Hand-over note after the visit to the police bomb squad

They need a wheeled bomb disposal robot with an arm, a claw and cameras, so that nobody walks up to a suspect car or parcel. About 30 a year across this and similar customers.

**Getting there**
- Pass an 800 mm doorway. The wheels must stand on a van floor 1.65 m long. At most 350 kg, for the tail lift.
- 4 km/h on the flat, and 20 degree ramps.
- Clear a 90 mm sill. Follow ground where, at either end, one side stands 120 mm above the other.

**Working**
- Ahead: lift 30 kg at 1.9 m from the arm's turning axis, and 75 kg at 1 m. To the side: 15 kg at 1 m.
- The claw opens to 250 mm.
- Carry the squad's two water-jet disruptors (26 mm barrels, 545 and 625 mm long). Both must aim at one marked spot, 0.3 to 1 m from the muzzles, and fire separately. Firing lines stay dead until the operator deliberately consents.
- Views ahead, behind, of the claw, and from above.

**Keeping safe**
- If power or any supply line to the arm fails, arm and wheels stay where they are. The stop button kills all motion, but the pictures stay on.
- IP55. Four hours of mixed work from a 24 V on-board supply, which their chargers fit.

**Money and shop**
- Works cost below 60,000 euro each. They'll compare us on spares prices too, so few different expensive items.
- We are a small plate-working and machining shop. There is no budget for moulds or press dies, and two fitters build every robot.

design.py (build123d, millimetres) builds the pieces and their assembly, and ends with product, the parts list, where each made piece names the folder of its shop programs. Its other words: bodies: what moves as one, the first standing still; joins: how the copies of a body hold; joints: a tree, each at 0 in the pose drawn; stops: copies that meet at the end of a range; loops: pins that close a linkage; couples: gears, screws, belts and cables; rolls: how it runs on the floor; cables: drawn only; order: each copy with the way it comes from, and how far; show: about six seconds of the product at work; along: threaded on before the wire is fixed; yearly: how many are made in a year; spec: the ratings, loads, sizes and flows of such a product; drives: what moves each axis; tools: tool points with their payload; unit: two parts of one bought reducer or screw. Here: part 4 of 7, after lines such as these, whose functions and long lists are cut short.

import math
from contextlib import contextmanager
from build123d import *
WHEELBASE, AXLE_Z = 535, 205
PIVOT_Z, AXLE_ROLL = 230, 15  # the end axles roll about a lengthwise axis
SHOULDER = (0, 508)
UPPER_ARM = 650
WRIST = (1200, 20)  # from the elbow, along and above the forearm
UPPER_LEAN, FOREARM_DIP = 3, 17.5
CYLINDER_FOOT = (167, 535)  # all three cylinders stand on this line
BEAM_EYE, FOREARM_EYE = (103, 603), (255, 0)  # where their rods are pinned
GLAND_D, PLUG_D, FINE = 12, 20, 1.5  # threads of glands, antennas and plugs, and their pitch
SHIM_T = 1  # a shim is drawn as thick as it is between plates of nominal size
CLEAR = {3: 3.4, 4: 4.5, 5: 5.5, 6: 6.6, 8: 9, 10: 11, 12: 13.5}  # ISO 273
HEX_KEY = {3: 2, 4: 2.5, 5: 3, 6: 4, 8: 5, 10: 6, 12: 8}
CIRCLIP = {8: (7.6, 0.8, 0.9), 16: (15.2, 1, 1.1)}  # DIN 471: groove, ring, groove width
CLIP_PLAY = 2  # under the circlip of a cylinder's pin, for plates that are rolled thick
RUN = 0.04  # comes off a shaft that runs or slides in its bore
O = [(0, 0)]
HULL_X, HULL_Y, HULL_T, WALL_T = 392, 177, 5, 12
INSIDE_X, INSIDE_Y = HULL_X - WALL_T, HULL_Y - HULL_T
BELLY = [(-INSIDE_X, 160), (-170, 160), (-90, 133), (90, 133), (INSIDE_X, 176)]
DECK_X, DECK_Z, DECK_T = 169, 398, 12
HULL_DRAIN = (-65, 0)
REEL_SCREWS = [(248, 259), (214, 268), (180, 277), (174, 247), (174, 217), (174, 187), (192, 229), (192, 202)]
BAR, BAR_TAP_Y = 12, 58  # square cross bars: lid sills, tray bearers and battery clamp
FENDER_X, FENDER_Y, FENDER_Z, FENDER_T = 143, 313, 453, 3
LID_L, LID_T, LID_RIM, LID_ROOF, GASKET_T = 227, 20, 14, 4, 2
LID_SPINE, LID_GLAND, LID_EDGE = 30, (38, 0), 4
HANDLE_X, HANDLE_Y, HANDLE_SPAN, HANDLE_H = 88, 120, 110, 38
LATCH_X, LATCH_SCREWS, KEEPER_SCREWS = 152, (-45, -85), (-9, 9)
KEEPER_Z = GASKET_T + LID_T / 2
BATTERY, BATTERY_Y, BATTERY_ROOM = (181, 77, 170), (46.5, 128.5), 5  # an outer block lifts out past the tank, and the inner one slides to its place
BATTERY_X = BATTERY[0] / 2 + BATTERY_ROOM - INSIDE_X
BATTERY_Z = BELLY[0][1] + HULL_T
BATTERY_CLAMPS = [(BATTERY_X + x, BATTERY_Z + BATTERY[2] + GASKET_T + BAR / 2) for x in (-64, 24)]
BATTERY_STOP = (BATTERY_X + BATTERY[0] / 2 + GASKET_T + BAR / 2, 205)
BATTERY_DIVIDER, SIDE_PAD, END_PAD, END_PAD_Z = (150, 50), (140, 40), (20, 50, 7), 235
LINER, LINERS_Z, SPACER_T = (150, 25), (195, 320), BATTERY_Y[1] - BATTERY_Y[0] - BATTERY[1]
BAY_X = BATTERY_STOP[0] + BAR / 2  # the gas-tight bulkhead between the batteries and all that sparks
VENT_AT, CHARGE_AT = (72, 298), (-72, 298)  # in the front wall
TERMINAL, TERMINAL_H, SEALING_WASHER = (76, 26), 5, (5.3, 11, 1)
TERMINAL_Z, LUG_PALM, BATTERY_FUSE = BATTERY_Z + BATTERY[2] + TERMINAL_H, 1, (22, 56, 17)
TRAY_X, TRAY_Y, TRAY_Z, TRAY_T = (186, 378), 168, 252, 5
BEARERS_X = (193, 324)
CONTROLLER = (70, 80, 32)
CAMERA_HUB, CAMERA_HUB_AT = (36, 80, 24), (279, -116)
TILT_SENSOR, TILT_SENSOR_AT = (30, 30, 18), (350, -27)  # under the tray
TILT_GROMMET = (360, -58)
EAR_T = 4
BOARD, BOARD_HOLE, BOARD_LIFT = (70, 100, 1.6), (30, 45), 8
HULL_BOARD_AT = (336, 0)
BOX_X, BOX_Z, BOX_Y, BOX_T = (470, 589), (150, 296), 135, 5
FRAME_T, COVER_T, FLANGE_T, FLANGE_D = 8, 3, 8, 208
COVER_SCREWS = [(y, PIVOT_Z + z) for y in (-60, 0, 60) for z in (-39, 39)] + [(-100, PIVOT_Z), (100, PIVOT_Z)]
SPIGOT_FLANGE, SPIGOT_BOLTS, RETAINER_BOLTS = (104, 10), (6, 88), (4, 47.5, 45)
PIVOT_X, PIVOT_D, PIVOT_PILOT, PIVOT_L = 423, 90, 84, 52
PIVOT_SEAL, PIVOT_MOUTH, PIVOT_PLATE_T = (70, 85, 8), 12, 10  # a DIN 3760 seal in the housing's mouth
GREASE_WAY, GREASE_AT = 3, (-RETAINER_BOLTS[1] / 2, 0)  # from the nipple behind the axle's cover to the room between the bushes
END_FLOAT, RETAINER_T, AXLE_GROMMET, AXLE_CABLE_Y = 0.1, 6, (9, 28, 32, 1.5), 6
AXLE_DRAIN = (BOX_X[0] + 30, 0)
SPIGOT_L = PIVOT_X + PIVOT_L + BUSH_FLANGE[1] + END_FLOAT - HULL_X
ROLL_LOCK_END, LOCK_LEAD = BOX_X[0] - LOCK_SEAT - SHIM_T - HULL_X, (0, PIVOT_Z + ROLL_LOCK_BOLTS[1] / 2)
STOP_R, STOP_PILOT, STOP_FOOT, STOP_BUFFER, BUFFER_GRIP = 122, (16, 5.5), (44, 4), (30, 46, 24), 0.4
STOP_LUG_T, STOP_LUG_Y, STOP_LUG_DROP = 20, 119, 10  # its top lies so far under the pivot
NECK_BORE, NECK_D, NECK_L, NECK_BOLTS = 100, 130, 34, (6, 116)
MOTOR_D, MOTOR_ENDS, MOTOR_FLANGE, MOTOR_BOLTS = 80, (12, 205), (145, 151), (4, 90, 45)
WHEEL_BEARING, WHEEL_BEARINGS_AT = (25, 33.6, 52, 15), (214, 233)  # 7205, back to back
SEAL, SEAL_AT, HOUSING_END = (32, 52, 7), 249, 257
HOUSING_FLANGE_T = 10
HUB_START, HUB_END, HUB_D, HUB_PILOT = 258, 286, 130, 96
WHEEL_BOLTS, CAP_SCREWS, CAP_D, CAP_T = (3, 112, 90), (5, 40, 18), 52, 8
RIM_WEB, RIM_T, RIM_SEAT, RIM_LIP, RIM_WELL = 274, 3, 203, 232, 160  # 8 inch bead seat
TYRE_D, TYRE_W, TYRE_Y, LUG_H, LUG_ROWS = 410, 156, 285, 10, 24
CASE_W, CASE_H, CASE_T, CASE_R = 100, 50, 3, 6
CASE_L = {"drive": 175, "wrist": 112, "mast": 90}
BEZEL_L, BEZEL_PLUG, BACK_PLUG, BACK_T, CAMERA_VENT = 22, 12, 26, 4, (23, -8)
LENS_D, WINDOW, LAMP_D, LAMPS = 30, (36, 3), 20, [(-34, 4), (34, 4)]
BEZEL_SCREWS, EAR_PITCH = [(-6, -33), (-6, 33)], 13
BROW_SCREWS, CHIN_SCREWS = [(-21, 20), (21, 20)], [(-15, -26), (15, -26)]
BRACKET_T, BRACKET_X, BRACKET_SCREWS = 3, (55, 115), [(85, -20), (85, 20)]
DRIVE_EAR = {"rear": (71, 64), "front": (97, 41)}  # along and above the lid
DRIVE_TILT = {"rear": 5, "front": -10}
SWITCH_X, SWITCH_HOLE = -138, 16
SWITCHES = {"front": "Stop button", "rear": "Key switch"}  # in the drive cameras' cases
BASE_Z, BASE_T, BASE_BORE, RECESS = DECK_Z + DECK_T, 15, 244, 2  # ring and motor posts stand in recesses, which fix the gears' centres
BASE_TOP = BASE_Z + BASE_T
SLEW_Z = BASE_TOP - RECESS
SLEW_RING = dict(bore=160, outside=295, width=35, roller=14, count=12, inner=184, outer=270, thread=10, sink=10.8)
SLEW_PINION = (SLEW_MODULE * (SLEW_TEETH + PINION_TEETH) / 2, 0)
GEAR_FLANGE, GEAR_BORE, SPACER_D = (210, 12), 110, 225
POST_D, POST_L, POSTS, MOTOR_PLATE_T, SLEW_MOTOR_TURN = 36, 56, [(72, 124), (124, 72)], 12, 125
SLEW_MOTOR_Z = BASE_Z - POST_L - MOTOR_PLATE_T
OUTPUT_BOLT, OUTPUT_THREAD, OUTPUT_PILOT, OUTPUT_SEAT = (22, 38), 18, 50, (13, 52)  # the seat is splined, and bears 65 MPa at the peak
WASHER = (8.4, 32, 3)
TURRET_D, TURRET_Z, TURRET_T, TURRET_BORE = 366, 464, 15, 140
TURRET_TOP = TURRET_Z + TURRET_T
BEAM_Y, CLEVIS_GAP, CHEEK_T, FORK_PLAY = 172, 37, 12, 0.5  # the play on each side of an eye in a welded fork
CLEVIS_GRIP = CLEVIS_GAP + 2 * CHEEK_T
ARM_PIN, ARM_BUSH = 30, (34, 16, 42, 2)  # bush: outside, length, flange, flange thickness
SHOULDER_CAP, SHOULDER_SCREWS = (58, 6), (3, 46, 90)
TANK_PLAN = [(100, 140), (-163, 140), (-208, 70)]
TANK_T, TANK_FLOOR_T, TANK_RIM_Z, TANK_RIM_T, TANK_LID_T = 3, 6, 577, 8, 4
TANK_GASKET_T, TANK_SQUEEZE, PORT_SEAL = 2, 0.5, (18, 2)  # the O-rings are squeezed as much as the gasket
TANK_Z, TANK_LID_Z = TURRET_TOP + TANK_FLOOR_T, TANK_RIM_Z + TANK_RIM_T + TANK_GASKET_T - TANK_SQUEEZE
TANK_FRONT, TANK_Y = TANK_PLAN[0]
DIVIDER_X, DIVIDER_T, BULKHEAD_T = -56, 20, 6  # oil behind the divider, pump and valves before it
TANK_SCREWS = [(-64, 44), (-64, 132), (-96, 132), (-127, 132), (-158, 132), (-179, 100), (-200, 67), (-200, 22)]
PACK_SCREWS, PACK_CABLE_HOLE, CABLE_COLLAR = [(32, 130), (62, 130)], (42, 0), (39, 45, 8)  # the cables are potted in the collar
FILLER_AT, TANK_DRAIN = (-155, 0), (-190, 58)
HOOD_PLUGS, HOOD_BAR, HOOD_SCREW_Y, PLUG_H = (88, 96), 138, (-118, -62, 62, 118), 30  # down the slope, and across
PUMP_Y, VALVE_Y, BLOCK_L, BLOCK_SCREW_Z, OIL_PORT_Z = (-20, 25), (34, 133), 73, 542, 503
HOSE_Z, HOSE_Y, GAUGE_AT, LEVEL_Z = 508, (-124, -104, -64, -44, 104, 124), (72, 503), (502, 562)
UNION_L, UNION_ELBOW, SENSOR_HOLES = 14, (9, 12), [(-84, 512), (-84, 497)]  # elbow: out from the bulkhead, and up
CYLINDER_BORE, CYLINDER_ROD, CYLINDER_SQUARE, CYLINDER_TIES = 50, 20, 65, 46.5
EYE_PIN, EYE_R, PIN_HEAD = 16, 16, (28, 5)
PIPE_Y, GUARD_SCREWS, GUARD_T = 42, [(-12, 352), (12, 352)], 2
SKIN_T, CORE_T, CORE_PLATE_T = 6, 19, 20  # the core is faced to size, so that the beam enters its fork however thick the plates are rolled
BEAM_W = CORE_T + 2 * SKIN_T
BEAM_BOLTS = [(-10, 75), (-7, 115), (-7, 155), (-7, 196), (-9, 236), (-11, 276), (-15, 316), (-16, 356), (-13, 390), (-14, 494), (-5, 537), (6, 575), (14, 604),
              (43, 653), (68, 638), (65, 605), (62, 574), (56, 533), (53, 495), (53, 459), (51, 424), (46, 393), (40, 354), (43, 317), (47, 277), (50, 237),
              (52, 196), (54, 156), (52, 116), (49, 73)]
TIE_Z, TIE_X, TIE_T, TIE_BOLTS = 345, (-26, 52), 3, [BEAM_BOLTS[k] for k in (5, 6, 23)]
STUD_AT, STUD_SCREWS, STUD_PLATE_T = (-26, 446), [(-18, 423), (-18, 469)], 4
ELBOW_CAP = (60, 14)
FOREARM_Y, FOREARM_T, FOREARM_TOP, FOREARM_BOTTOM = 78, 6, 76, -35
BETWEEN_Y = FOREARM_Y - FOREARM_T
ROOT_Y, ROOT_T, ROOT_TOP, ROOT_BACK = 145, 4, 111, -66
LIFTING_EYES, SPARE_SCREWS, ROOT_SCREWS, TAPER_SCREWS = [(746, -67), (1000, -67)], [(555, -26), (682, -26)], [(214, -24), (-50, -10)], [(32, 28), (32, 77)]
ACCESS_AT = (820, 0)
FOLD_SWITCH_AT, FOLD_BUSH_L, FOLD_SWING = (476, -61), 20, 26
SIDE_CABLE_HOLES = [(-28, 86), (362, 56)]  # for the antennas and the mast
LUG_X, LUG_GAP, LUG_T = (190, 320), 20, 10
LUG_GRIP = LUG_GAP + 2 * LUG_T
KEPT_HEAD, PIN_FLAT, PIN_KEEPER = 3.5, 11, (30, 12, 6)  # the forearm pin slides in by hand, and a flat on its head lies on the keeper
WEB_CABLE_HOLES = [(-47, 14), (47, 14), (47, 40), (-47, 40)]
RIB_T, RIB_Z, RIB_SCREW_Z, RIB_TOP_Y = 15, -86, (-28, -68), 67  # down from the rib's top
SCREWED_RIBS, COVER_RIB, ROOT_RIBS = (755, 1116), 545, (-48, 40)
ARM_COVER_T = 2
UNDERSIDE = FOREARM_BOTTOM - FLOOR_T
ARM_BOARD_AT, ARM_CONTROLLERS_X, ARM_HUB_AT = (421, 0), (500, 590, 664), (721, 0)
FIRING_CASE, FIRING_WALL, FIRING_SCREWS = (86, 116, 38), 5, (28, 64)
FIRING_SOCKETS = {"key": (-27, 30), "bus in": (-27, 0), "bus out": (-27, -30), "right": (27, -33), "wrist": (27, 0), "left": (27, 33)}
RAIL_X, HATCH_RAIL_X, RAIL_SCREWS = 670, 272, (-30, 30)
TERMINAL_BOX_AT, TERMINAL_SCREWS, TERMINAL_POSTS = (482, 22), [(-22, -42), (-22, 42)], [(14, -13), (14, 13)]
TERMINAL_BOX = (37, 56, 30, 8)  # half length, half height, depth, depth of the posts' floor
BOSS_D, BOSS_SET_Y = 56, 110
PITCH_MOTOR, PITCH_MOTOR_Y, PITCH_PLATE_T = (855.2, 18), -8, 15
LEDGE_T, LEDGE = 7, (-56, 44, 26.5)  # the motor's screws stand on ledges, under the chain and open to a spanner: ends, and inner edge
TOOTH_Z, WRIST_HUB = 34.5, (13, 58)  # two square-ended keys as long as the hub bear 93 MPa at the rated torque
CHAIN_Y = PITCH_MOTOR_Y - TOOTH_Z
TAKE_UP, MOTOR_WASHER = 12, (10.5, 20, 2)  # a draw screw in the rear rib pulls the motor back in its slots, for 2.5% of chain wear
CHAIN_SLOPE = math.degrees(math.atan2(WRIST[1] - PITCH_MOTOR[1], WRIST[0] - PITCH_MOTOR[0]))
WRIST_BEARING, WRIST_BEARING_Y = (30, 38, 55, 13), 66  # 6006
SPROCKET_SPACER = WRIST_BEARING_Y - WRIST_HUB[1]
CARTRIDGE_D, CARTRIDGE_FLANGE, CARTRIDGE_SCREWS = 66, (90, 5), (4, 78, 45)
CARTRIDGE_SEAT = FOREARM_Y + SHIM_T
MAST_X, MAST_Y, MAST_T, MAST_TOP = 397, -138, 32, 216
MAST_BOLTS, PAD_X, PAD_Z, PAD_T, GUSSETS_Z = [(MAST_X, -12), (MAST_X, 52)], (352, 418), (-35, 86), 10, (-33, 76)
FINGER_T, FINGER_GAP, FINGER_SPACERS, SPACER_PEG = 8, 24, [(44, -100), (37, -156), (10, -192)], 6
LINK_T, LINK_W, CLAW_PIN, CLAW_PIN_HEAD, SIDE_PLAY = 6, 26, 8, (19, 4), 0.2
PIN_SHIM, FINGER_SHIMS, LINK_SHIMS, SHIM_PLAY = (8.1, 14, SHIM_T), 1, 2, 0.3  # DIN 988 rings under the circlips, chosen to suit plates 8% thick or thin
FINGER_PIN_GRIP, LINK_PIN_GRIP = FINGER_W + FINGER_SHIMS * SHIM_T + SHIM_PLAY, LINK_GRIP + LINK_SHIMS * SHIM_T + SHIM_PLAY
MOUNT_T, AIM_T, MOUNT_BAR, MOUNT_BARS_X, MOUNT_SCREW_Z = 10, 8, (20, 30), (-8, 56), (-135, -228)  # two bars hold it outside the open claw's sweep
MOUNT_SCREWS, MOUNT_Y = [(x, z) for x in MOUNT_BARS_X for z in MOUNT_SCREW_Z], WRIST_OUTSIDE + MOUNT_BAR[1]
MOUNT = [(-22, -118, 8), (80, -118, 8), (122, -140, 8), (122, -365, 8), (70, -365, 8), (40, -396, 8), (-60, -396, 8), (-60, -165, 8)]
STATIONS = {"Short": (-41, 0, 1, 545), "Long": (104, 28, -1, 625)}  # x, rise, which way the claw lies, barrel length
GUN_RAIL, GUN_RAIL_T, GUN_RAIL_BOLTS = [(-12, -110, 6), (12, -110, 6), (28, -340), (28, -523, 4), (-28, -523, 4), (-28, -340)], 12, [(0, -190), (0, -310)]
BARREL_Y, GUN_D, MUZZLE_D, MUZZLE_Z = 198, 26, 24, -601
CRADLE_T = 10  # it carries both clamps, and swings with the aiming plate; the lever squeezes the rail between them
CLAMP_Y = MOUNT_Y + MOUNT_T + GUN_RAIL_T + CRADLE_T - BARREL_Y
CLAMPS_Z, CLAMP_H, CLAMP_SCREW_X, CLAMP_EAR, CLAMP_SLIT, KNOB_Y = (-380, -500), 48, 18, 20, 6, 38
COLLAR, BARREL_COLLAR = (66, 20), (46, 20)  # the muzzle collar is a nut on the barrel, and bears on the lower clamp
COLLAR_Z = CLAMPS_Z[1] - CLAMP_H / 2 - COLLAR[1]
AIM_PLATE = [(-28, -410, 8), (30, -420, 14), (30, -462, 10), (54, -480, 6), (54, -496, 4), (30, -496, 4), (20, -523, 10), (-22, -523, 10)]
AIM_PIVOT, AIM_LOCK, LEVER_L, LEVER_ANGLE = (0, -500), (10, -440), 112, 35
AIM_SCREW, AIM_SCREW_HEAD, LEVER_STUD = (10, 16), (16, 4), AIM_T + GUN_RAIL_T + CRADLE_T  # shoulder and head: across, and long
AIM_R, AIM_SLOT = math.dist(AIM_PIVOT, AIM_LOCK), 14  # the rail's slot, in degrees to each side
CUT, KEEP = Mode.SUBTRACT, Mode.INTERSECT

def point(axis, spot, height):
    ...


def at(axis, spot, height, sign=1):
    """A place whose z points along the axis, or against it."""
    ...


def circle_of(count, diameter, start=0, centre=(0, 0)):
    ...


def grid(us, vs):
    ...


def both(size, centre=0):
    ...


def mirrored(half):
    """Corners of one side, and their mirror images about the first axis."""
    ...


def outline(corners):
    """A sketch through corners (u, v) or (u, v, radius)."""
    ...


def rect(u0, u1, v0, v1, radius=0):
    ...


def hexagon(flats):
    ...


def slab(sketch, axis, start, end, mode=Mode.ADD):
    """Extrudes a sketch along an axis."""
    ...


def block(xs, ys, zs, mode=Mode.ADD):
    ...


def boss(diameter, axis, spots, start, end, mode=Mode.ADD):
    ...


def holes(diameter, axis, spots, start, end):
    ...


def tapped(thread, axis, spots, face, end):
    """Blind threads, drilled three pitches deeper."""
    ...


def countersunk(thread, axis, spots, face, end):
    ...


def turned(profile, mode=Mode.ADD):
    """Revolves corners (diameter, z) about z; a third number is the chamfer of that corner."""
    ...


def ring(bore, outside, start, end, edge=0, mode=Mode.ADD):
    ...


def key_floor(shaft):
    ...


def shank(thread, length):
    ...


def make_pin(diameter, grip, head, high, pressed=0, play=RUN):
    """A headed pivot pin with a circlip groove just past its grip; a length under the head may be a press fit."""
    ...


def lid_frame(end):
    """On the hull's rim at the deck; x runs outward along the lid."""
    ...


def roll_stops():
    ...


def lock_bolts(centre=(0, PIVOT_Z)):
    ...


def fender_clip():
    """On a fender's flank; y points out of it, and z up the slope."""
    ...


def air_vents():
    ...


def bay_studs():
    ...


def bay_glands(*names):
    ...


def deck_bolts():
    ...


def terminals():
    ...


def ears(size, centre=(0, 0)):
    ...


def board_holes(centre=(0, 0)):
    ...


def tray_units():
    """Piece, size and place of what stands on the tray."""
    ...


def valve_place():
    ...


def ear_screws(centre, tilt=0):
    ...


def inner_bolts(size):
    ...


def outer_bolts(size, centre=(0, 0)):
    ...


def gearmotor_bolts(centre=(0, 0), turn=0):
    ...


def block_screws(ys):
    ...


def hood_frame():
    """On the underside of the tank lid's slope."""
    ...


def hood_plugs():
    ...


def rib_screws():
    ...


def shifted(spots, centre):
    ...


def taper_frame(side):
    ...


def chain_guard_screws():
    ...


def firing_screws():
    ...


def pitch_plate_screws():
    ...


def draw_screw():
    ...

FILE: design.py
def make_link_pin():
    return make_pin(CLAW_PIN, LINK_PIN_GRIP, *CLAW_PIN_HEAD, LINK_T)


def make_finger_pin():
    return make_pin(CLAW_PIN, FINGER_PIN_GRIP, *CLAW_PIN_HEAD, FINGER_T)


# ---- Disruptor mount
def make_mount_bar():
    (wide, deep), (high, low) = MOUNT_BAR, MOUNT_SCREW_Z
    with BuildPart() as bar:
        block(both(wide / 2), both(deep / 2), (low - 12, high + 12))
        holes(CLEAR[6], "Y", grid([0], MOUNT_SCREW_Z), *both(deep))
    return bar.part


def make_mount_plate():
    with BuildPart() as plate:
        slab(outline(MOUNT), "Y", 0, MOUNT_T)
        holes(CLEAR[6], "Y", MOUNT_SCREWS, 0, MOUNT_T)
        holes(8, "Y", [spot for station in STATIONS.values() for spot in shifted(GUN_RAIL_BOLTS, station)], 0, MOUNT_T)
    return plate.part


def clamp_screws():
    return grid(both(CLAMP_SCREW_X), CLAMPS_Z)


def make_mount_rail():
    with BuildPart() as rail:
        slab(outline(GUN_RAIL), "Y", -GUN_RAIL_T, 0)
        holes(CLEAR[8], "Y", GUN_RAIL_BOLTS, -GUN_RAIL_T, 0)
        holes(AIM_SCREW[0], "Y", [AIM_PIVOT], -GUN_RAIL_T, 0)
        with BuildSketch(mode=Mode.PRIVATE) as slot:
            SlotArc(Edge.make_circle(AIM_R, start_angle=90 - AIM_SLOT, end_angle=90 + AIM_SLOT), CLEAR[8])
        slab(Pos(*AIM_PIVOT) * slot.sketch, "Y", -GUN_RAIL_T, 0, CUT)
    return rail.part


def make_cradle():
    with BuildPart() as cradle:
        slab(rect(-28, 28, CLAMPS_Z[1] - CLAMP_H / 2, CLAMPS_Z[0] + CLAMP_H / 2, 2), "Y", -CRADLE_T, 0)
        countersunk(6, "Y", clamp_screws(), -CRADLE_T, 0)
        holes(8, "Y", [AIM_PIVOT, *grid(both(AIM_LOCK[0]), [AIM_LOCK[1]])], -CRADLE_T, 0)
    return cradle.part


def make_aiming_pivot():
    (d, long), (head, high) = AIM_SCREW, AIM_SCREW_HEAD
    with BuildPart() as screw:
        turned([*shank(8, CRADLE_T - 1), (8, 0), (d - RUN, 0), (d - RUN, long), (head, long), (head, long + high, 0.5), (0, long + high)])
        slab(hexagon(HEX_KEY[8]), "Z", long + 1, long + high, CUT)
    return screw.part


def make_barrel_clamp():
    half = [(28, CLAMP_Y), (28, 14, 14), (CLAMP_EAR, 26, 12), (CLAMP_EAR, KNOB_Y + 11, 3)]
    with BuildPart() as clamp:
        slab(outline(half + [(-c[0], *c[1:]) for c in reversed(half)]), "Z", *both(CLAMP_H / 2))
        holes(GUN_D, "Z", O, *both(CLAMP_H))
        block(both(CLAMP_SLIT / 2), (0, 2 * KNOB_Y), both(CLAMP_H), CUT)
        slab(rect(-22, 0, -CLAMP_SLIT, 0, CLAMP_SLIT / 2), "Z", *both(CLAMP_H), CUT)  # leaves a hinge on which one jaw closes
        holes(CLEAR[6], "X", [(KNOB_Y, 0)], -CLAMP_EAR, 0)
        holes(6, "X", [(KNOB_Y, 0)], 0, CLAMP_EAR)
        tapped(6, "Y", grid(both(CLAMP_SCREW_X), [0]), CLAMP_Y, CLAMP_Y + 11.5)
    return clamp.part


def make_muzzle_collar():
    outside, high = COLLAR
    with BuildPart() as collar:
        turned([(GUN_D, 0), (outside, 0, 1), (outside, high, 1), (GUN_D, high)])  # M26 x 1.5
        holes(CLEAR[6], "X", [(0, high / 2)], 0, outside)  # for a pin spanner
    return collar.part


def make_barrel_collar():
    outside, high = BARREL_COLLAR
    with BuildPart() as collar:
        ring(GUN_D + 0.1, outside, 0, high, 1)
        holes(6, "Y", [(0, high / 2)], 0, outside)
    return collar.part


def make_aiming_plate():
    with BuildPart() as plate:  # the pivot's head lies flush in it
        slab(outline(AIM_PLATE), "Y", *both(AIM_T / 2))
        holes(AIM_SCREW_HEAD[0] + 0.3, "Y", [AIM_PIVOT], *both(AIM_T))
        holes(CLEAR[8], "Y", [AIM_LOCK], *both(AIM_T))
    return plate.part


def make_star_knob():
    with BuildPart() as knob:
        turned([*shank(6, 40), (6, 0), (13, 0), (13, 24), (40, 28), (40, 38, 2), (0, 38)])
        holes(17, "Z", circle_of(5, 42), 20, 38)
    return knob.part


def make_ball_lever():
    with BuildPart() as lever:
        turned([*shank(8, LEVER_STUD), (8, 0), (34, 0), (34, 24, 3), (0, 24)])
        boss(9, "X", [(0, 15)], 0, LEVER_L)
        with Locations((LEVER_L, 0, 15)):
            Sphere(13)
    return lever.part


def muzzle_thread():
    return COLLAR_Z - MUZZLE_Z, COLLAR_Z - MUZZLE_Z + COLLAR[1] + 2 * FINE


def make_disruptor(length):
    """The outside of a bought water-jet disruptor."""
    d, (start, end) = GUN_D - RUN, muzzle_thread()
    with BuildPart() as tool:
        turned([(0, 20), (18, 20), (18, 0), (MUZZLE_D, 0, 1), (MUZZLE_D, start), (GUN_D, start, 0.8), (GUN_D, end), (d, end), (d, length - 220), (34, length - 218),
                (34, length - 72), (44, length - 72, 2), (44, length - 24, 2), (30, length - 24), (30, length, 2), (0, length)])
    return tool.part


# ---- Where each copy goes, on which body, and at which step of the assembly
# Screws without a lock nut go in with thread locker, which also seals those that pass a wall
# Metal flanges and covers of hull, axles, power pack, firing case, wrist, claw and cameras, and the bolted bearings, are bedded in liquid gasket, and the boards are lacquered
# The forearm is open below and drains; all that lies in it, and in the pump bay, is sealed by itself and has sealed plugs
PLACES, BODIES, JOINS, ORDER, SCREWS = {}, {"hull": []}, [], [], {}
BENCH = [ORDER]
UP, DOWN, AHEAD, ASTERN, LEFT, RIGHT = (0, 0, 1), (0, 0, -1), (1, 0, 0), (-1, 0, 0), (0, 1, 0), (0, -1, 0)
HERE, SIDES = Location(), {"right": -1, "left": 1}
STANDARD = {"Cap": "ISO4762", "Button": "ISO7380", "Sunk": "ISO10642", "Set": "ISO4026", "Hex": "ISO4017"}


def spot_in(frame, spot):
    return [round(v, 4) for v in (frame * Pos(*spot)).position]


def way_in(frame, way):
    return [round(v, 6) for v in (frame * Pos(*way)).position - frame.position]


def coming(frame, way, travel):
    """One straight move, or a list of moves from the piece's place outward."""
    if isinstance(way, list):
        return {"path": [way_in(frame, move) for move in way]}
    return {"from": way_in(frame, way), "travel": travel}


def copy_of(piece, body, place):
    PLACES.setdefault(piece, []).append(place)
    name = f"{piece}-{len(PLACES[piece])}"
    BODIES.setdefault(body, []).append(name)
    return name


def step(names, frame, way, travel):
    BENCH[-1].append({"put": names, **(coming(frame, way, travel) if BENCH[-1] else {})})
    return names


def join(kind, name, *others):
    JOINS.extend([name, other, kind] for other in others)


def put(piece, body, place=HERE, way=UP, travel=60, **joins):
    """Fits one copy, which comes from the way given in its own coordinates."""
    name, = step([copy_of(piece, body, place)], place, way, travel)
    for kind, others in joins.items():
        join(kind, name, *([others] if isinstance(others, str) else others))
    return name


def unit(parts, place, way=UP, travel=60):
    """Fits the fixed and the moving part of a bought unit together."""
    return step([copy_of(piece, body, place) for piece, body in parts.items()], place, way, travel)


def several(piece, body, frame, axis, spots, height, sign=1, travel=20):
    places = [frame * at(axis, spot, height, sign) for spot in spots]
    return step([copy_of(piece, body, place) for place in places], places[0], UP, travel)


def screws(head, thread, length, body, frame, axis, spots, height, sign=1, travel=None):
    piece = f"{head} screw M{thread}x{length}"
    SCREWS[piece] = {"bought": f"{STANDARD[head]} M{thread}x{length}", "finish": "stainless steel"}
    return several(piece, body, frame, axis, spots, height, sign, travel or length + 2)


@contextmanager
def group(name, frame=HERE, way=UP, travel=200):
    """What is built on the bench, and then fitted as one."""
    BENCH.append([])
    yield
    steps = BENCH.pop()
    BENCH[-1].append({"group": name, "steps": steps})
    step(["@" + name], frame, way, travel)


def grommets(piece, panel, *where):
    join("snap", panel, *several(piece, *where))


def through_panel(piece, thread, wall, body, frame, axis, spots, height, sign=1):
    several(piece, body, frame, axis, spots, height, sign)
    several(f"Back nut M{thread}", body, frame, axis, spots, height - sign * wall, -sign, 10)


def pin_up(piece, diameter, grip, body, place, way=UP, clip_way=DOWN, shims=0):
    pin = put(piece, body, place, way, grip + 8)
    for k in range(shims, 0, -1):
        put("Pin shim", body, place * Pos(0, 0, (k - 1) * SHIM_T + SHIM_PLAY - grip), DOWN, 8)
    put(f"Circlip {diameter}", body, place * Pos(0, 0, -grip - CIRCLIP[diameter][2]), clip_way, 8, snap=pin)
    return pin


def fit_module(piece, size, body, frame, centre, z):
    put(piece, body, frame * Pos(*centre, z), UP, 150)
    screws("Cap", 4, 10, body, frame, "Z", ears(size, centre), z + EAR_T)


def fit_board(piece, body, frame, centre, z):
    several("Board standoff", body, frame, "Z", board_holes(centre), z)
    put(piece, body, frame * Pos(*centre, z + BOARD_LIFT), UP, 150)
    screws("Button", 3, 6, body, frame, "Z", board_holes(centre), z + BOARD_LIFT + BOARD[2])


def fit_bezel(name, body, frame, visor=0):
    """Bezel, camera, window and lamps, into the front of a case."""
    glass = BEZEL_L - WINDOW[1] - 2
    with group(f"{name} bezel", frame, AHEAD, 70):
        bezel = put("Camera bezel", body, frame)
        put("Camera window", body, frame * at("X", (0, 0), glass), glue=bezel)
        put("Camera module", body, frame * at("X", (0, 0), glass - 0.5), DOWN)
        screws("Set", 4, 16, body, frame, "Z", [(BEZEL_L / 2 - 2, 0)], 0.05 - LENS_D / 2 - 16, -1)
        several("Lamp", body, frame, "X", LAMPS, BEZEL_L, travel=30)
        if visor:
            put("Visor", body, frame * Pos(BEZEL_L, 0, 0), AHEAD)
        screws("Button", 3, 6 + visor, body, frame, "X", BROW_SCREWS, BEZEL_L + visor)
        screws("Button", 3, 6, body, frame, "X", CHIN_SCREWS, BEZEL_L)  # these blank the threads for a lens guard
    screws("Button", 4, 10, body, frame, "Z", BEZEL_SCREWS, -CASE_H / 2, -1)


def fit_camera(name, case, length, body, frame):
    """A whole camera, between the ears of its bracket."""
    with group(f"{name} camera", frame, UP, 80):
        put(case, body, frame)
        if name in SWITCHES:
            put(SWITCHES[name], body, frame * Pos(SWITCH_X, 0, CASE_H / 2))
            put("Switch nut", body, frame * at("Z", (SWITCH_X, 0), CASE_H / 2 - CASE_T, -1), [(0, 0, 30), (-70, 0, 0)])
        fit_bezel(name, body, frame)
        put("Camera back", body, frame * Pos(-length, 0, 0), ASTERN)
        put("Twin gland" if name in SWITCHES else "Large gland", body, frame * at("X", (0, 0), -length - BACK_T, -1))
        put("Vent", body, frame * at("X", CAMERA_VENT, -length - BACK_T, -1), UP, 12)
    for side in (-1, 1):
        screws("Button", 4, 12, body, frame, "Y", ear_screws((BACK_PLUG / 2 - length, 0)), side * (CASE_W / 2 + BRACKET_T), side)


ENDS = {"front": HERE, "rear": Rot(0, 0, 180)}
LID_TOP = {end: lid_frame(end) * Pos(0, 0, GASKET_T + LID_T) for end in ENDS}
DRIVE_CAMERA = {end: LID_TOP[end] * Pos(DRIVE_EAR[end][0], 0, DRIVE_EAR[end][1]) * Rot(0, DRIVE_TILT[end], 0) * Pos(CASE_L["drive"] - BACK_PLUG / 2, 0, 0) for end in ENDS}
UNDER_TRAY = at("Z", TILT_SENSOR_AT, TRAY_Z, -1)
WHEELS = {f"{axle} {hand} wheel": (carrier, at("Y", (x, AXLE_Z), 0, side))
          for axle, carrier, x in (("front", "front axle", WHEELBASE), ("middle", "hull", 0), ("rear", "rear axle", -WHEELBASE)) for hand, side in SIDES.items()}


def weld_hull():
    floor = put("Hull floor", "hull")
    put("Battery divider", "hull", Pos(BATTERY_X, 0, BATTERY_Z), weld=floor)
    with group("battery bulkhead"):
        bulkhead = put("Battery bulkhead", "hull", Pos(BAY_X, 0, 0), weld=floor)
        put("Cross bar", "hull", Pos(BATTERY_STOP[0], 0, BATTERY_STOP[1]), ASTERN, weld=bulkhead)
    sides = []
    for hand, side in SIDES.items():
        with group(f"{hand} hull side", HERE, (0, side, 0)):
            sides.append(put("Left hull side" if side > 0 else "Hull side", "hull", Pos(0, side * (HULL_Y - HULL_T / 2), 0)))
            put("Drive neck", "hull", at("Y", (0, AXLE_Z), side * INSIDE_Y, side), DOWN, weld=sides[-1])
    join("weld", floor, *sides)
    join("weld", bulkhead, *sides)
    for x in BEARERS_X:
        put("Tray bearer", "hull", Pos(x, 0, TRAY_Z - BAR / 2), UP, 160, weld=sides)
    risers = []
    for end, turn in ENDS.items():
        put(f"{end.capitalize()} wall", "hull", turn * Pos(INSIDE_X, 0, 0), AHEAD, weld=[floor, *sides])
        risers.append(put("Deck step", "hull", turn * Pos(DECK_X, 0, 0), UP, 80, weld=sides))
        sill = put("Cross bar", "hull", lid_frame(end) * Pos(BAR / 2 + (2.6 if end == "front" else 0), 0, -BAR / 2), UP, 80, weld=[*sides, risers[-1]])
    join("weld", bulkhead, sill)
    put("Deck", "hull", Pos(0, 0, DECK_Z), weld=sides + risers)
    for turn, side in zip(ENDS.values(), reversed(sides)):
        web = put("Fender web", "hull", turn * Pos(0, HULL_Y, 0), LEFT, weld=side)
        put("Fender", "hull", turn, LEFT, weld=web)


def fit_axle(end):
    body, turn, axis = f"{end} axle", ENDS[end], (0, PIVOT_Z)
    spigot = turn * at("X", axis, HULL_X)
    put("Spigot", "hull", spigot)
    screws("Cap", 8, 20, "hull", spigot, "Z", circle_of(*SPIGOT_BOLTS), SPIGOT_FLANGE[1])
    for spot in roll_stops():
        post = put("Roll stop", "hull", turn * at("X", spot, HULL_X))
        screws("Sunk", 10, 25, "hull", turn, "X", [spot], INSIDE_X, -1)
        put("Stop buffer", "hull", turn * at("X", spot, HULL_X + STOP_FOOT[1]), press=post)
    unit({"Roll lock": "hull", "Roll lock ring": body}, turn * Pos(HULL_X, *axis), AHEAD, 100)
    screws("Sunk", 10, 25, "hull", turn, "X", lock_bolts(), INSIDE_X, -1)
    put("Lock shim", body, spigot * Pos(0, 0, ROLL_LOCK_END))
    with group(body, turn, AHEAD, 120):
        box = put("Axle box", body, turn)
        doubler = put("Pivot plate", body, turn * Pos(BOX_X[0], 0, 0), ASTERN, weld=box)
        housing = put("Pivot housing", body, turn * at("X", axis, PIVOT_X), DOWN, weld=[box, doubler])
        for y in both(STOP_LUG_Y):
            put("Stop lug", body, turn * Pos(0, y, 0), ASTERN, weld=doubler)
        put("Axle frame", body, turn * Pos(BOX_X[1], 0, 0), AHEAD, weld=box)
        for side in (-1, 1):
            plate = put("Axle flange", body, turn * Pos(WHEELBASE, side * (BOX_Y + FLANGE_T / 2), AXLE_Z), (0, side, 0), weld=[box, doubler])
            put("Drive neck", body, turn * at("Y", (WHEELBASE, AXLE_Z), side * HULL_Y, side), weld=plate)
        put("Pivot bush", body, turn * at("X", axis, PIVOT_X, -1), press=housing)
        put("Pivot bush", body, turn * at("X", axis, PIVOT_X + PIVOT_L), [(0, 0, 70), (PIVOT_Z - AXLE_Z, 0, 0), (0, 240, 0)], press=housing)
        put("Pivot seal", body, turn * at("X", axis, PIVOT_X - PIVOT_MOUTH), DOWN, press=housing)
        put("Breather drain", body, turn * at("Z", AXLE_DRAIN, BOX_Z[0], -1), UP, 12)
    retainer = put("Pivot retainer", "hull", spigot * Pos(0, 0, SPIGOT_L), [(0, 0, 54), (PIVOT_Z - AXLE_Z, 0, 0), (0, 240, 0)])
    put("Axle grommet", "hull", spigot * Pos(0, 0, SPIGOT_L + RETAINER_T), UP, 140, snap=retainer)
    screws("Cap", 6, 16, "hull", spigot, "Z", circle_of(*RETAINER_BOLTS), SPIGOT_L + RETAINER_T)
    several("Grease nipple", "hull", spigot, "Z", [GREASE_AT], SPIGOT_L + RETAINER_T)
    screws("Cap", 10, 30, body, turn, "X", lock_bolts(), BOX_X[0] + BOX_T, travel=160)


def fit_wheel(wheel):
    (carrier, frame), first = WHEELS[wheel], WHEEL_BEARINGS_AT[0]
    rings = {"Wheel bearing outer ring": carrier, "Wheel bearing inner ring": wheel}
    with group(f"{wheel} drive", frame):
        housing = put("Drive housing", carrier, frame)
        inboard, outboard = bearings = [[copy_of(piece, body, frame * Pos(0, 0, z)) for piece, body in rings.items()] for z in WHEEL_BEARINGS_AT]
        join("press", housing, *[outer for outer, _ in bearings])
        with group(f"{wheel} axle", frame, UP, 90):  # pressed into the housing by a sleeve on the outer ring
            axle = put("Stub axle", wheel, frame, press=[inner for _, inner in bearings])
            step(outboard, frame, DOWN, 90)  # pressed by its inner ring, with the axle's hub end on the anvil
        step(inboard, frame, DOWN, 90)  # pressed by both rings at once, with the ends of axle and housing on a stepped anvil
        put("Bearing nut", wheel, frame * at("Z", (0, 0), first, -1), UP, 70)
        put("Shaft seal", carrier, frame * Pos(0, 0, SEAL_AT), press=housing)
        unit({"Wheel gearmotor": carrier, "Wheel gearmotor output": wheel}, frame, DOWN, 70)
        screws("Cap", 5, 16, carrier, frame, "Z", circle_of(*MOTOR_BOLTS), MOTOR_FLANGE[0], -1)
    screws("Cap", 6, 25, carrier, frame, "Z", circle_of(*NECK_BOLTS), HULL_Y + HOUSING_FLANGE_T)
    put("Hub", wheel, frame, press=axle)
    put("Hub cap", wheel, frame * Pos(0, 0, HUB_END))
    screws("Cap", 4, 12, wheel, frame, "Z", circle_of(*CAP_SCREWS), HUB_END + CAP_T / 2)
    screws("Sunk", 8, 20, wheel, frame, "Z", O, HUB_END + CAP_T)
    with group(wheel, frame):
        web = frame * Pos(0, 0, RIM_WEB)
        outer = put("Outer rim", wheel, web)
        inner = put("Inner rim", wheel, web * Rot(0, 180, 0), weld=outer)  # one airtight seam round the well
        put("Tyre valve", wheel, web * valve_place(), DOWN, 40, snap=outer)
        put("Tyre", wheel, frame * Pos(0, 0, TYRE_Y), DOWN, 160, snap=[outer, inner])  # its beads are levered over the lip by way of the well
    screws("Cap", 8, 20, wheel, frame, "Z", circle_of(*WHEEL_BOLTS), RIM_WEB + RIM_T)


def fit_electrics():
    with group("tray"):
        tray = put("Tray", "hull", Pos(0, 0, TRAY_Z))
        grommets("Grommet 5", tray, "hull", HERE, "Z", [TILT_GROMMET], TRAY_Z + TRAY_T)
        fit_module("Tilt sensor", TILT_SENSOR, "hull", UNDER_TRAY, (0, 0), 0)
        for piece, size, centre in tray_units().values():
            fit_module(piece, size, "hull", HERE, centre, TRAY_Z + TRAY_T)
        fit_board("Node board", "hull", HERE, HULL_BOARD_AT, TRAY_Z + TRAY_T)
    screws("Cap", 5, 16, "hull", HERE, "Z", grid(BEARERS_X, both(BAR_TAP_Y)), TRAY_Z + TRAY_T)
    put("Vent", "hull", at("X", VENT_AT, HULL_X), UP, 12)
    put("Access plug", "hull", at("Z", HULL_DRAIN, BELLY[2][1], -1), UP, 12)
    put("Charging socket", "hull", at("X", CHARGE_AT, HULL_X), UP, 16)


def fit_battery_bay():
    for piece, spots in (("Bulkhead stud", bay_studs()), ("Large gland", bay_glands(*SIDES)), ("Gland", bay_glands("lock")), ("Twin gland", bay_glands("camera"))):
        step([copy_of(piece, "hull", at("X", spot, BAY_X + HULL_T)) for spot in spots], HERE, [(60, 0, 0), (0, 0, 220)], None)
    several("Battery vent", "hull", HERE, "X", air_vents(), -HULL_X, -1, WALL_T + 2)
    join("glue", "Rear wall-1", *several("Battery end pad", "hull", HERE, "Z", mirrored(grid([-INSIDE_X], BATTERY_Y)), END_PAD_Z, travel=150))
    put("Battery pad", "hull", at("X", (0, BATTERY_STOP[1]), BATTERY_STOP[0] - BAR / 2), [(0, 0, -5), (-200, 0, 0)], glue="Cross bar-1")
    for side, wall in ((-1, "Hull side-1"), (1, "Left hull side-1")):
        join("glue", wall, *several("Battery liner", "hull", HERE, "Y", grid([BATTERY_X], LINERS_Z), side * INSIDE_Y, -side))
        put("Battery side pad", "hull", at("Y", (BATTERY_X, BATTERY_Z + BATTERY_DIVIDER[1] / 2), side * WALL_T / 2, side), glue="Battery divider-1")


def fit_batteries():
    between, (x, z) = both(sum(BATTERY_Y) / 2), BATTERY_CLAMPS[0]
    several("Battery", "hull", HERE, "Z", mirrored(grid([BATTERY_X], BATTERY_Y)), BATTERY_Z, travel=300)
    several("Battery spacer", "hull", HERE, "Z", grid([BATTERY_X], between), BATTERY_Z, travel=300)
    for name, clamp in zip(("rear", "front"), BATTERY_CLAMPS):
        with group(f"{name} battery clamp", HERE, UP, 60):
            bar = put("Battery bar", "hull", Pos(clamp[0], 0, clamp[1]))
            put("Battery pad", "hull", Pos(clamp[0], 0, clamp[1] - BAR / 2), DOWN, glue=bar)
            for side in (-1, 1):
                put("Sealing washer", "hull", at("Y", clamp, side * (INSIDE_Y - SEALING_WASHER[2]), side), glue=bar)
    for side, y in zip((-1, 1), between):
        screws("Button", 5, 16, "hull", HERE, "Y", BATTERY_CLAMPS, side * HULL_Y, side)
        fit_module("Battery fuse", BATTERY_FUSE, "hull", HERE, (x, y), z + BAR / 2)
    poles = [spot for centre in mirrored(grid([BATTERY_X], BATTERY_Y)) for spot in shifted(terminals(), centre)]
    screws("Button", 5, 8, "hull", HERE, "Z", poles, TERMINAL_Z + LUG_PALM)


def fit_fender_clip():
    screws("Button", 4, 5, "hull", HERE, "Y", REEL_SCREWS, HULL_Y)  # these blank the threads for a reel's bracket
    put("Latch", "hull", ENDS["rear"] * fender_clip(), LEFT, 20)
    for end, base in (("rear", 3), ("front", 0)):
        flank = ENDS[end] * fender_clip()
        screws("Button", 5, 16, "hull", flank, "Y", grid([0], LATCH_SCREWS), base)
        several("Lock nut", "hull", flank, "Y", grid([0], LATCH_SCREWS), -FENDER_T, -1)

def close_end(end):
    rim, top = lid_frame(end), LID_TOP[end]
    put("Axle cover", f"{end} axle", ENDS[end] * Pos(BOX_X[1] + FRAME_T, 0, 0), AHEAD)
    screws("Button", 5, 10, f"{end} axle", ENDS[end], "X", COVER_SCREWS, BOX_X[1] + FRAME_T + COVER_T)
    with group(f"{end} lid", rim):
        lid = put("Lid", "hull", rim * Pos(0, 0, GASKET_T))
        put("Lid gasket", "hull", rim, DOWN, glue=lid)
        several("Handle", "hull", top, "Z", grid([HANDLE_X], both(HANDLE_Y)), 0)
        screws("Button", 8, 16, "hull", top, "Z", grid((HANDLE_X, HANDLE_X + HANDLE_SPAN), both(HANDLE_Y)), -LID_ROOF, -1)
        put("Twin gland", "hull", top * Pos(*LID_GLAND, 0))
        put(f"{end.capitalize()} camera bracket", "hull", top)
        screws("Button", 6, 12, "hull", top, "Z", BRACKET_SCREWS, BRACKET_T)
        fit_camera(end, "Drive camera case", CASE_L["drive"], "hull", DRIVE_CAMERA[end])
    for turn in ENDS.values():
        side = rim * Pos(LATCH_X, 0, 0) * turn * Pos(0, HULL_Y, 0)
        put("Latch keeper", "hull", side * Pos(0, -0.5, KEEPER_Z), LEFT, 20)
        screws("Button", 4, 10, "hull", side, "Y", grid(KEEPER_SCREWS, [KEEPER_Z]), 2)
        put("Latch", "hull", side, LEFT, 20)
        screws("Button", 5, 8, "hull", side, "Y", grid([0], LATCH_SCREWS), 3)


weld_hull()
fit_fender_clip()
fit_battery_bay()
for which in ENDS:
    fit_axle(which)
fit_electrics()
fit_batteries()
for which in ENDS:
    close_end(which)
for which in WHEELS:
    fit_wheel(which)


UPPER = Pos(SHOULDER[0], 0, SHOULDER[1]) * Rot(0, UPPER_LEAN, 0)
FORE = UPPER * Pos(0, 0, UPPER_ARM) * Rot(0, FOREARM_DIP - UPPER_LEAN, 0)
UNDER_FOREARM = FORE * Pos(*FOLD_SWITCH_AT, UNDERSIDE)
HAND = FORE * Pos(WRIST[0], 0, WRIST[1]) * Rot(0, -FOREARM_DIP, 0)


def strut(y, frame, eye):
    """The place of a cylinder's foot, with z along it, and its length between the pins."""
    foot = point("Y", CYLINDER_FOOT, y)
    span = (frame * Pos(eye[0], y, eye[1])).position - foot
    return Pos(foot) * Rot(0, math.degrees(math.atan2(span.X, span.Z)), 0), span.length


CYLINDERS = {"right": ("upper arm", *strut(-BEAM_Y, UPPER, BEAM_EYE)), "left": ("upper arm", *strut(BEAM_Y, UPPER, BEAM_EYE)),
             "middle": ("forearm", *strut(0, FORE, FOREARM_EYE))}


def fit_joint_drive(carrier, body, frame, wheel, wheel_z, slotted=False):
    """The joint gearmotor on its plate, with a pinion or a sprocket on its splines."""
    unit({"Joint gearmotor": carrier, "Joint gearmotor shaft": body}, frame, DOWN)
    if slotted:
        several("Motor washer", carrier, frame, "Z", gearmotor_bolts(), LEDGE_T)
        screws("Hex", 10, 25, carrier, frame, "Z", gearmotor_bolts(), LEDGE_T + MOTOR_WASHER[2])
    else:
        screws("Sunk", 10, 25, carrier, frame, "Z", gearmotor_bolts(), MOTOR_PLATE_T)
    put(wheel, body, frame * Pos(0, 0, wheel_z))
    put("Shaft washer", body, frame * Pos(0, 0, OUTPUT_SEAT[1]))
    screws("Button", 8, 16, body, frame, "Z", O, OUTPUT_SEAT[1] + WASHER[2])


def fit_slewing_unit():
    top = SLEW_Z + SLEW_RING["width"]
    with group("slewing unit"):
        put("Slewing base", "hull", Pos(0, 0, BASE_Z))
        unit({"Slewing outer ring": "hull", "Slewing inner ring": "turret"}, Pos(0, 0, SLEW_Z))
        screws("Cap", 10, 40, "hull", HERE, "Z", outer_bolts(SLEW_RING), top - SLEW_RING["sink"])
        put("Slewing gear", "turret", Pos(0, 0, SLEW_Z), DOWN)
        screws("Sunk", 10, 30, "turret", HERE, "Z", inner_bolts(SLEW_RING)[::2], SLEW_Z - GEAR_FLANGE[1], -1)
        with group("slewing drive", HERE, DOWN):
            put("Slewing motor plate", "hull", Pos(0, 0, SLEW_MOTOR_Z))
            fit_joint_drive("hull", "slewing pinion", Pos(*SLEW_PINION, SLEW_MOTOR_Z) * Rot(0, 0, SLEW_MOTOR_TURN), "Slewing pinion", 0)
            several("Motor post", "hull", HERE, "Z", mirrored(POSTS), BASE_Z - POST_L)
        screws("Cap", 10, 80, "hull", HERE, "Z", mirrored(POSTS), SLEW_MOTOR_Z, -1)
    screws("Cap", 12, 30, "hull", HERE, "Z", deck_bolts(), BASE_TOP)
    put("Turret spacer", "turret", Pos(0, 0, top))


def fit_turret():
    with group("turret"):
        plate = put("Turret plate", "turret", Pos(0, 0, TURRET_Z))
        put("Turret skirt", "turret", Pos(0, 0, TURRET_Z), DOWN, weld=plate)
        for piece, centre in (("Turret cheek", -BEAM_Y), ("Turret lug", 0), ("Turret cheek", BEAM_Y)):
            for y in both((CLEVIS_GAP + CHEEK_T) / 2, centre):
                put(piece, "turret", Pos(0, y, 0), weld=plate)
    screws("Sunk", 10, 35, "turret", HERE, "Z", inner_bolts(SLEW_RING), TURRET_TOP)
    with group("power pack"):
        floor = put("Tank floor", "turret", Pos(0, 0, TURRET_TOP))
        wall = put("Tank wall", "turret", weld=floor)
        divider = put("Tank divider", "turret", Pos(DIVIDER_X, 0, 0), UP, 120, weld=[floor, wall])
        bulkhead = put("Hose bulkhead", "turret", Pos(TANK_FRONT, 0, 0), weld=[floor, wall])
        put("Tank rim", "turret", Pos(0, 0, TANK_RIM_Z), weld=[wall, divider])
        put("Cable collar", "turret", Pos(*PACK_CABLE_HOLE, TANK_Z), weld=floor)
        put("Hood bar", "turret", hood_frame() * Pos(HOOD_BAR, 0, -BAR / 2), weld=wall)
        for piece, element, ys in (("Pump unit", "Suction strainer", PUMP_Y), ("Valve manifold", "Return filter", VALVE_Y)):
            put(element, "turret", at("X", (sum(ys) / 2, OIL_PORT_Z), DIVIDER_X - DIVIDER_T, -1), [(0, 0, 14), (110, 0, 0)])
            with group(piece.lower(), HERE, [(2, 0, 0), (0, 0, 120)]):
                put(piece, "turret", Pos(DIVIDER_X, 0, 0))
                put("Port seal", "turret", at("X", (sum(ys) / 2, OIL_PORT_Z), DIVIDER_X + (PORT_SEAL[1] - TANK_SQUEEZE) / 2), DOWN, 10)
            screws("Cap", 6, 80, "turret", HERE, "X", block_screws(ys), DIVIDER_X + BLOCK_L)
        several("Hose union", "turret", HERE, "X", grid(HOSE_Y, [HOSE_Z]), TANK_FRONT)
        grommets("Lead grommet", bulkhead, "turret", HERE, "X", SENSOR_HOLES, TANK_FRONT)
        put("Pressure gauge", "turret", at("X", GAUGE_AT, TANK_FRONT))
        put("Access plug", "turret", at("Z", TANK_DRAIN, TURRET_TOP, -1), UP, 12)
        put("Level gauge", "turret", Pos(TANK_PLAN[-1][0], 0, 0), ASTERN)
        several("Gauge bolt", "turret", HERE, "X", grid([0], LEVEL_Z), TANK_PLAN[-1][0] - 12, -1, 27)
        several("Lock nut", "turret", HERE, "X", grid([0], LEVEL_Z), TANK_PLAN[-1][0] + TANK_T)
    screws("Cap", 6, 16, "turret", HERE, "Z", mirrored(PACK_SCREWS), TANK_Z)
    put("Tank gasket", "turret", Pos(0, 0, TANK_RIM_Z + TANK_RIM_T - TANK_SQUEEZE / 2))
    with group("tank lid", HERE, UP, 100):
        put("Tank lid", "turret")
        through_panel("Filler breather", PLUG_D, TANK_LID_T, "turret", HERE, "Z", [FILLER_AT], TANK_LID_Z + TANK_LID_T)
        through_panel("Arm plug", PLUG_D, TANK_LID_T, "turret", hood_frame(), "Z", hood_plugs(), TANK_LID_T)
    screws("Button", 4, 12, "turret", hood_frame(), "Z", grid([HOOD_BAR], HOOD_SCREW_Y), TANK_LID_T)
    screws("Button", 4, 12, "turret", HERE, "Z", mirrored(TANK_SCREWS), TANK_LID_Z + TANK_LID_T)


def bolt_beam(spots, side, outside=0, inside=0):
    screws("Button", 5, 45 if outside or inside else 40, "upper arm", UPPER, "Y", spots, side * (BEAM_Y + BEAM_W / 2 + outside), side)
    several("Lock nut", "upper arm", UPPER, "Y", spots, side * (BEAM_Y - BEAM_W / 2 - inside), -side)


def fit_upper_arm():
    body, skin = "upper arm", (CORE_T + SKIN_T) / 2
    for hand, side in SIDES.items():
        with group(f"{hand} beam", UPPER, UP, 150):
            core = put("Beam core", body, UPPER * Pos(0, side * BEAM_Y, 0))
            for face in (-1, 1):
                plate = put("Beam skin" if face == side else "Inner beam skin", body, UPPER * Pos(0, side * BEAM_Y + face * skin, 0), (0, face, 0))
                for z in (0, UPPER_ARM):
                    put("Arm bush", body, UPPER * at("Y", (0, z), side * BEAM_Y + face * BEAM_W / 2, face), press=[core, plate])
            bolt_beam([spot for spot in BEAM_BOLTS if spot not in TIE_BOLTS], side)
            with group(f"{hand} accessory stud", UPPER, (0, side, 0), 30):
                plate = put("Stud plate", body, UPPER * Pos(0, side * (BEAM_Y + (BEAM_W + STUD_PLATE_T) / 2), 0))
                put("Accessory stud", body, UPPER * at("Y", STUD_AT, side * (BEAM_Y + BEAM_W / 2 + STUD_PLATE_T), side), weld=plate)
            bolt_beam(STUD_SCREWS, side, outside=STUD_PLATE_T)
        pin = at("Y", SHOULDER, side * (BEAM_Y + CLEVIS_GRIP / 2), side) * Rot(0, 0, 90 + 90 * side)
        put("Shoulder pin", "turret", pin)
        screws("Sunk", 4, 12, "turret", pin, "Z", circle_of(*SHOULDER_SCREWS), SHOULDER_CAP[1])
    put("Beam tie", body, UPPER, ASTERN, 120)
    for side in (-1, 1):
        bolt_beam(TIE_BOLTS, side, inside=TIE_T)


def weld_forearm():
    body = "forearm"
    floor = put("Forearm floor", body, FORE * Pos(0, 0, FOREARM_BOTTOM))
    lugs = [put("Rod lug", body, FORE * Pos(0, y, 0), weld=floor) for y in both((LUG_GAP + LUG_T) / 2)]
    put("Pin keeper", body, FORE * Pos(FOREARM_EYE[0], -LUG_GRIP / 2, FOREARM_EYE[1] - PIN_FLAT - SIDE_PLAY), RIGHT, weld=lugs[0])  # no seam on the pin's side
    webs = [put("Root web", body, FORE * Pos(x, 0, 0), UP, 90, weld=lugs) for x in (LUG_X[0] - FOREARM_T / 2, LUG_X[1] + FOREARM_T / 2)]
    sides = [put("Forearm side", body, FORE * Pos(0, side * (FOREARM_Y - FOREARM_T / 2), 0), (0, side, 0), weld=[floor, *webs]) for side in (-1, 1)]
    for x, top in ((ROOT_RIBS[0], ROOT_TOP), (ROOT_RIBS[1], ROOT_TOP), (COVER_RIB, FOREARM_TOP)):
        put("Rib", body, FORE * Pos(x, 0, top), UP, 100, weld=sides)
    roots = [put(f"{hand.capitalize()} root side", body, FORE, (0, side, 0), weld=[floor, plate]) for (hand, side), plate in zip(SIDES.items(), sides)]
    for side, plate, root in zip((-1, 1), sides, roots):
        put("Elbow boss", body, FORE * Rot(0, 0, 90 - 90 * side) * at("Y", (0, 0), 0), UP, 100, weld=[plate, root])
    put("Elbow shroud", body, FORE, (-1, 0, -1), weld=roots)
    put("Root top", body, FORE * Pos(0, 0, ROOT_TOP), weld=roots)
    gussets = [put("Mast gusset", body, FORE * Pos(0, 0, z), RIGHT, weld=roots[0]) for z in GUSSETS_Z]
    put("Mast pad", body, FORE * Pos(0, MAST_Y, 0), RIGHT, weld=gussets)
    return sides, webs


def fit_cartridge(hand):
    frame = FORE * at("Y", WRIST, 0, SIDES[hand])
    put("Cartridge shim", "forearm", frame * Pos(0, 0, FOREARM_Y))
    with group(f"{hand} wrist bearing", frame, UP, 60):
        cartridge = put("Bearing cartridge", "forearm", frame)
        outer, inner = unit({"Wrist bearing outer ring": "forearm", "Wrist bearing inner ring": "wrist"}, frame * Pos(0, 0, WRIST_BEARING_Y), DOWN)
    join("press", outer, cartridge)
    join("press", inner, "Wrist shaft-1")
    screws("Button", 5, 12, "forearm", frame, "Z", circle_of(*CARTRIDGE_SCREWS), CARTRIDGE_SEAT + CARTRIDGE_FLANGE[1])


def fit_pitch_drive():
    with group("pitch drive", FORE):
        put("Pitch motor plate", "forearm", FORE * Pos(0, PITCH_MOTOR_Y, 0))
        fit_joint_drive("forearm", "pitch sprocket", FORE * at("Y", PITCH_MOTOR, PITCH_MOTOR_Y, -1), "Motor sprocket", TOOTH_Z, slotted=True)
        for x, sign in zip(SCREWED_RIBS, (-1, 1)):
            rib = FORE * Pos(x, 0, FOREARM_TOP)
            put("Motor rib", "forearm", rib, (sign, 0, 0))
            screws("Cap", 6, 30, "forearm", rib, "X", pitch_plate_screws(), sign * RIB_T / 2, sign)
        screws("Button", 8, 45, "forearm", FORE * Pos(SCREWED_RIBS[0], 0, FOREARM_TOP), "X", draw_screw(), -RIB_T / 2, -1)
    for side in (-1, 1):
        screws("Button", 6, 16, "forearm", FORE, "Y", rib_screws(), side * FOREARM_Y, side)
    shaft = HAND * at("Y", (0, 0), 0, -1)
    fit_cartridge("right")
    put("Sprocket spacer", "wrist", shaft * Pos(0, 0, WRIST_HUB[1]), AHEAD, 100)
    put("Wrist sprocket", "wrist", shaft * Pos(0, 0, -CHAIN_Y), AHEAD, 120)
    with group("wrist shaft", shaft, DOWN):
        put("Wrist shaft", "wrist", shaft)
        put("Sprocket spacer", "wrist", shaft * Pos(0, 0, WRIST_HUB[0] - SPROCKET_SPACER), UP, 110)
        for turn in ENDS.values():
            put("Key 8x45", "wrist", shaft * turn * Pos(key_floor(WRIST_BEARING[0]), 0, sum(WRIST_HUB) / 2), AHEAD, 20)
    fit_cartridge("left")
    chain = copy_of("Chain", "forearm", FORE * at("Y", PITCH_MOTOR, CHAIN_Y, -1) * Rot(0, 0, CHAIN_SLOPE))
    BENCH[-1].append({"put": [chain], "in_place": "threaded"})
    several("Guard post", "forearm", FORE, "Z", chain_guard_screws()[2:], FOREARM_TOP + RIB_Z, -1)
    with group("chain guard", FORE, DOWN, 60):
        guard = put("Chain guard", "forearm", FORE)
        put("Fairlead", "forearm", FORE * Pos(0, 0, UNDERSIDE), DOWN, 20, snap=guard)
    screws("Button", 4, 8, "forearm", FORE, "Z", chain_guard_screws(), UNDERSIDE - ARM_COVER_T, -1)


def fit_posts(body, frame, axis, spots, height, sign=1):
    several("Black post", body, frame, axis, spots[::2], height, sign)
    several("Red post", body, frame, axis, spots[1::2], height, sign)


def fit_forearm():
    body = "forearm"
    with group(body, FORE):
        for side, x, plate, web in zip((-1, 1), LUG_X, *weld_forearm()):
            grommets("Grommet 6", plate, body, FORE, "Y", SIDE_CABLE_HOLES, side * BETWEEN_Y, -side)
            grommets("Grommet 6", web, body, FORE, "X", WEB_CABLE_HOLES, x + side * FOREARM_T, side)
        fit_pitch_drive()
        unit({"Fold switch": body, "Fold switch lever": "switch lever"}, UNDER_FOREARM, DOWN, 30)
        several(f"Back nut M{GLAND_D}", body, FORE, "Z", [FOLD_SWITCH_AT], FOREARM_BOTTOM)
        fit_board("Firing board", body, FORE, ARM_BOARD_AT, FOREARM_BOTTOM)
        case = FORE * Pos(*ARM_BOARD_AT, FOREARM_BOTTOM)
        with group("firing case", case, [(0, 0, 30), (20, 0, 0), (0, 0, 150)]):
            put("Firing case", body, case)
            several("Gland", body, case, "Z", FIRING_SOCKETS.values(), FIRING_CASE[2])
        screws("Cap", 4, 10, body, case, "Z", firing_screws(), FIRING_WALL)
        fit_module("Camera hub", CAMERA_HUB, body, FORE, ARM_HUB_AT, FOREARM_BOTTOM)
        for x in ARM_CONTROLLERS_X:
            fit_module("Arm controller", CONTROLLER, body, FORE, (x, 0), FOREARM_BOTTOM)
        for side in (-1, 1):
            guard = FORE * at("Y", TERMINAL_BOX_AT, side * FOREARM_Y, side)
            put("Terminal guard", body, guard)
            screws("Button", 5, 35, body, guard, "Z", TERMINAL_SCREWS, TERMINAL_BOX[2])
            fit_posts(body, guard, "Z", TERMINAL_POSTS[::-side], TERMINAL_BOX[3])
            put("Access plug", body, FORE * at("Y", ACCESS_AT, side * FOREARM_Y, side))
            screws("Button", 5, 8, body, FORE, "Y", SPARE_SCREWS, side * FOREARM_Y, side)  # these blank the accessory threads
            screws("Button", 5, 8, body, FORE, "Y", ROOT_SCREWS, side * ROOT_Y, side)
            screws("Button", 5, 8, body, FORE * taper_frame(side), "Y", TAPER_SCREWS, 0, side)
    put("Elbow shaft", body, FORE * at("Y", (0, 0), 0), UP, 400)
    screws("Set", 8, 12, body, FORE, "Z", grid([0], both(BOSS_SET_Y)), -(ARM_PIN - RUN) / 2 - 12, -1, 70)
    for side in (-1, 1):
        cap = FORE * at("Y", (0, 0), side * (BEAM_Y + CLEVIS_GAP / 2), side)
        put("Elbow cap", body, cap)
        screws("Button", 10, 25, body, cap, "Z", O, ELBOW_CAP[1] - 6)


def fit_cylinder(name):
    """Each pin is tight in the lug under its head, or kept by a flat, so that only the eye's bush turns on it."""
    link, foot, long = CYLINDERS[name]
    lower, upper = {"right": ("Turret cheek-1", "Beam skin-1"), "middle": ("Turret lug-1", None), "left": ("Turret cheek-4", "Beam skin-2")}[name]
    side, turn = SIDES.get(name, -1), Rot(0, 0, 0 if name == "right" else 180)
    with group(f"{name} cylinder", foot, AHEAD, 120):
        step([copy_of("Cylinder barrel", f"{name} barrel", foot * turn), copy_of("Cylinder rod", f"{name} rod", foot * Pos(0, 0, long))], foot, UP, 0)
        if name == "middle":
            put("Cylinder guard", "middle barrel", foot * Pos(CYLINDER_SQUARE / 2, 0, 0), AHEAD)
            screws("Button", 5, 10, "middle barrel", foot, "X", GUARD_SCREWS, CYLINDER_SQUARE / 2 + GUARD_T)
    join("press", pin_up("Foot pin", EYE_PIN, CLEVIS_GRIP + CLIP_PLAY, "turret", foot * at("Y", (0, 0), side * CLEVIS_GRIP / 2, side)), lower)
    if name == "middle":  # the forearm is lowered on to its rod, and pinned through the hatch
        fit_forearm()
        pin_up("Forearm pin", EYE_PIN, LUG_GRIP + CLIP_PLAY, link, FORE * at("Y", FOREARM_EYE, -LUG_GRIP / 2, -1), [(0, 0, LUG_GRIP + 6), (0, 70, 0), (0, 0, -20), (0, 80, 0)], [(0, 0, -10), (0, 150, 0)])
    else:
        pin = pin_up("Rod pin", EYE_PIN, BEAM_W + CLIP_PLAY, link, foot * at("Y", (0, long), side * BEAM_W / 2, side), UP, [(0, 0, -5), (60, 0, 0)])
        join("press", pin, upper)


def fit_rail(x, z, cover, length):
    rail = FORE * Pos(x, 0, z + cover)
    put("Accessory rail", "forearm", rail)
    screws("Button", 4, length, "forearm", rail, "Z", grid(RAIL_SCREWS, [0]), -cover, -1)
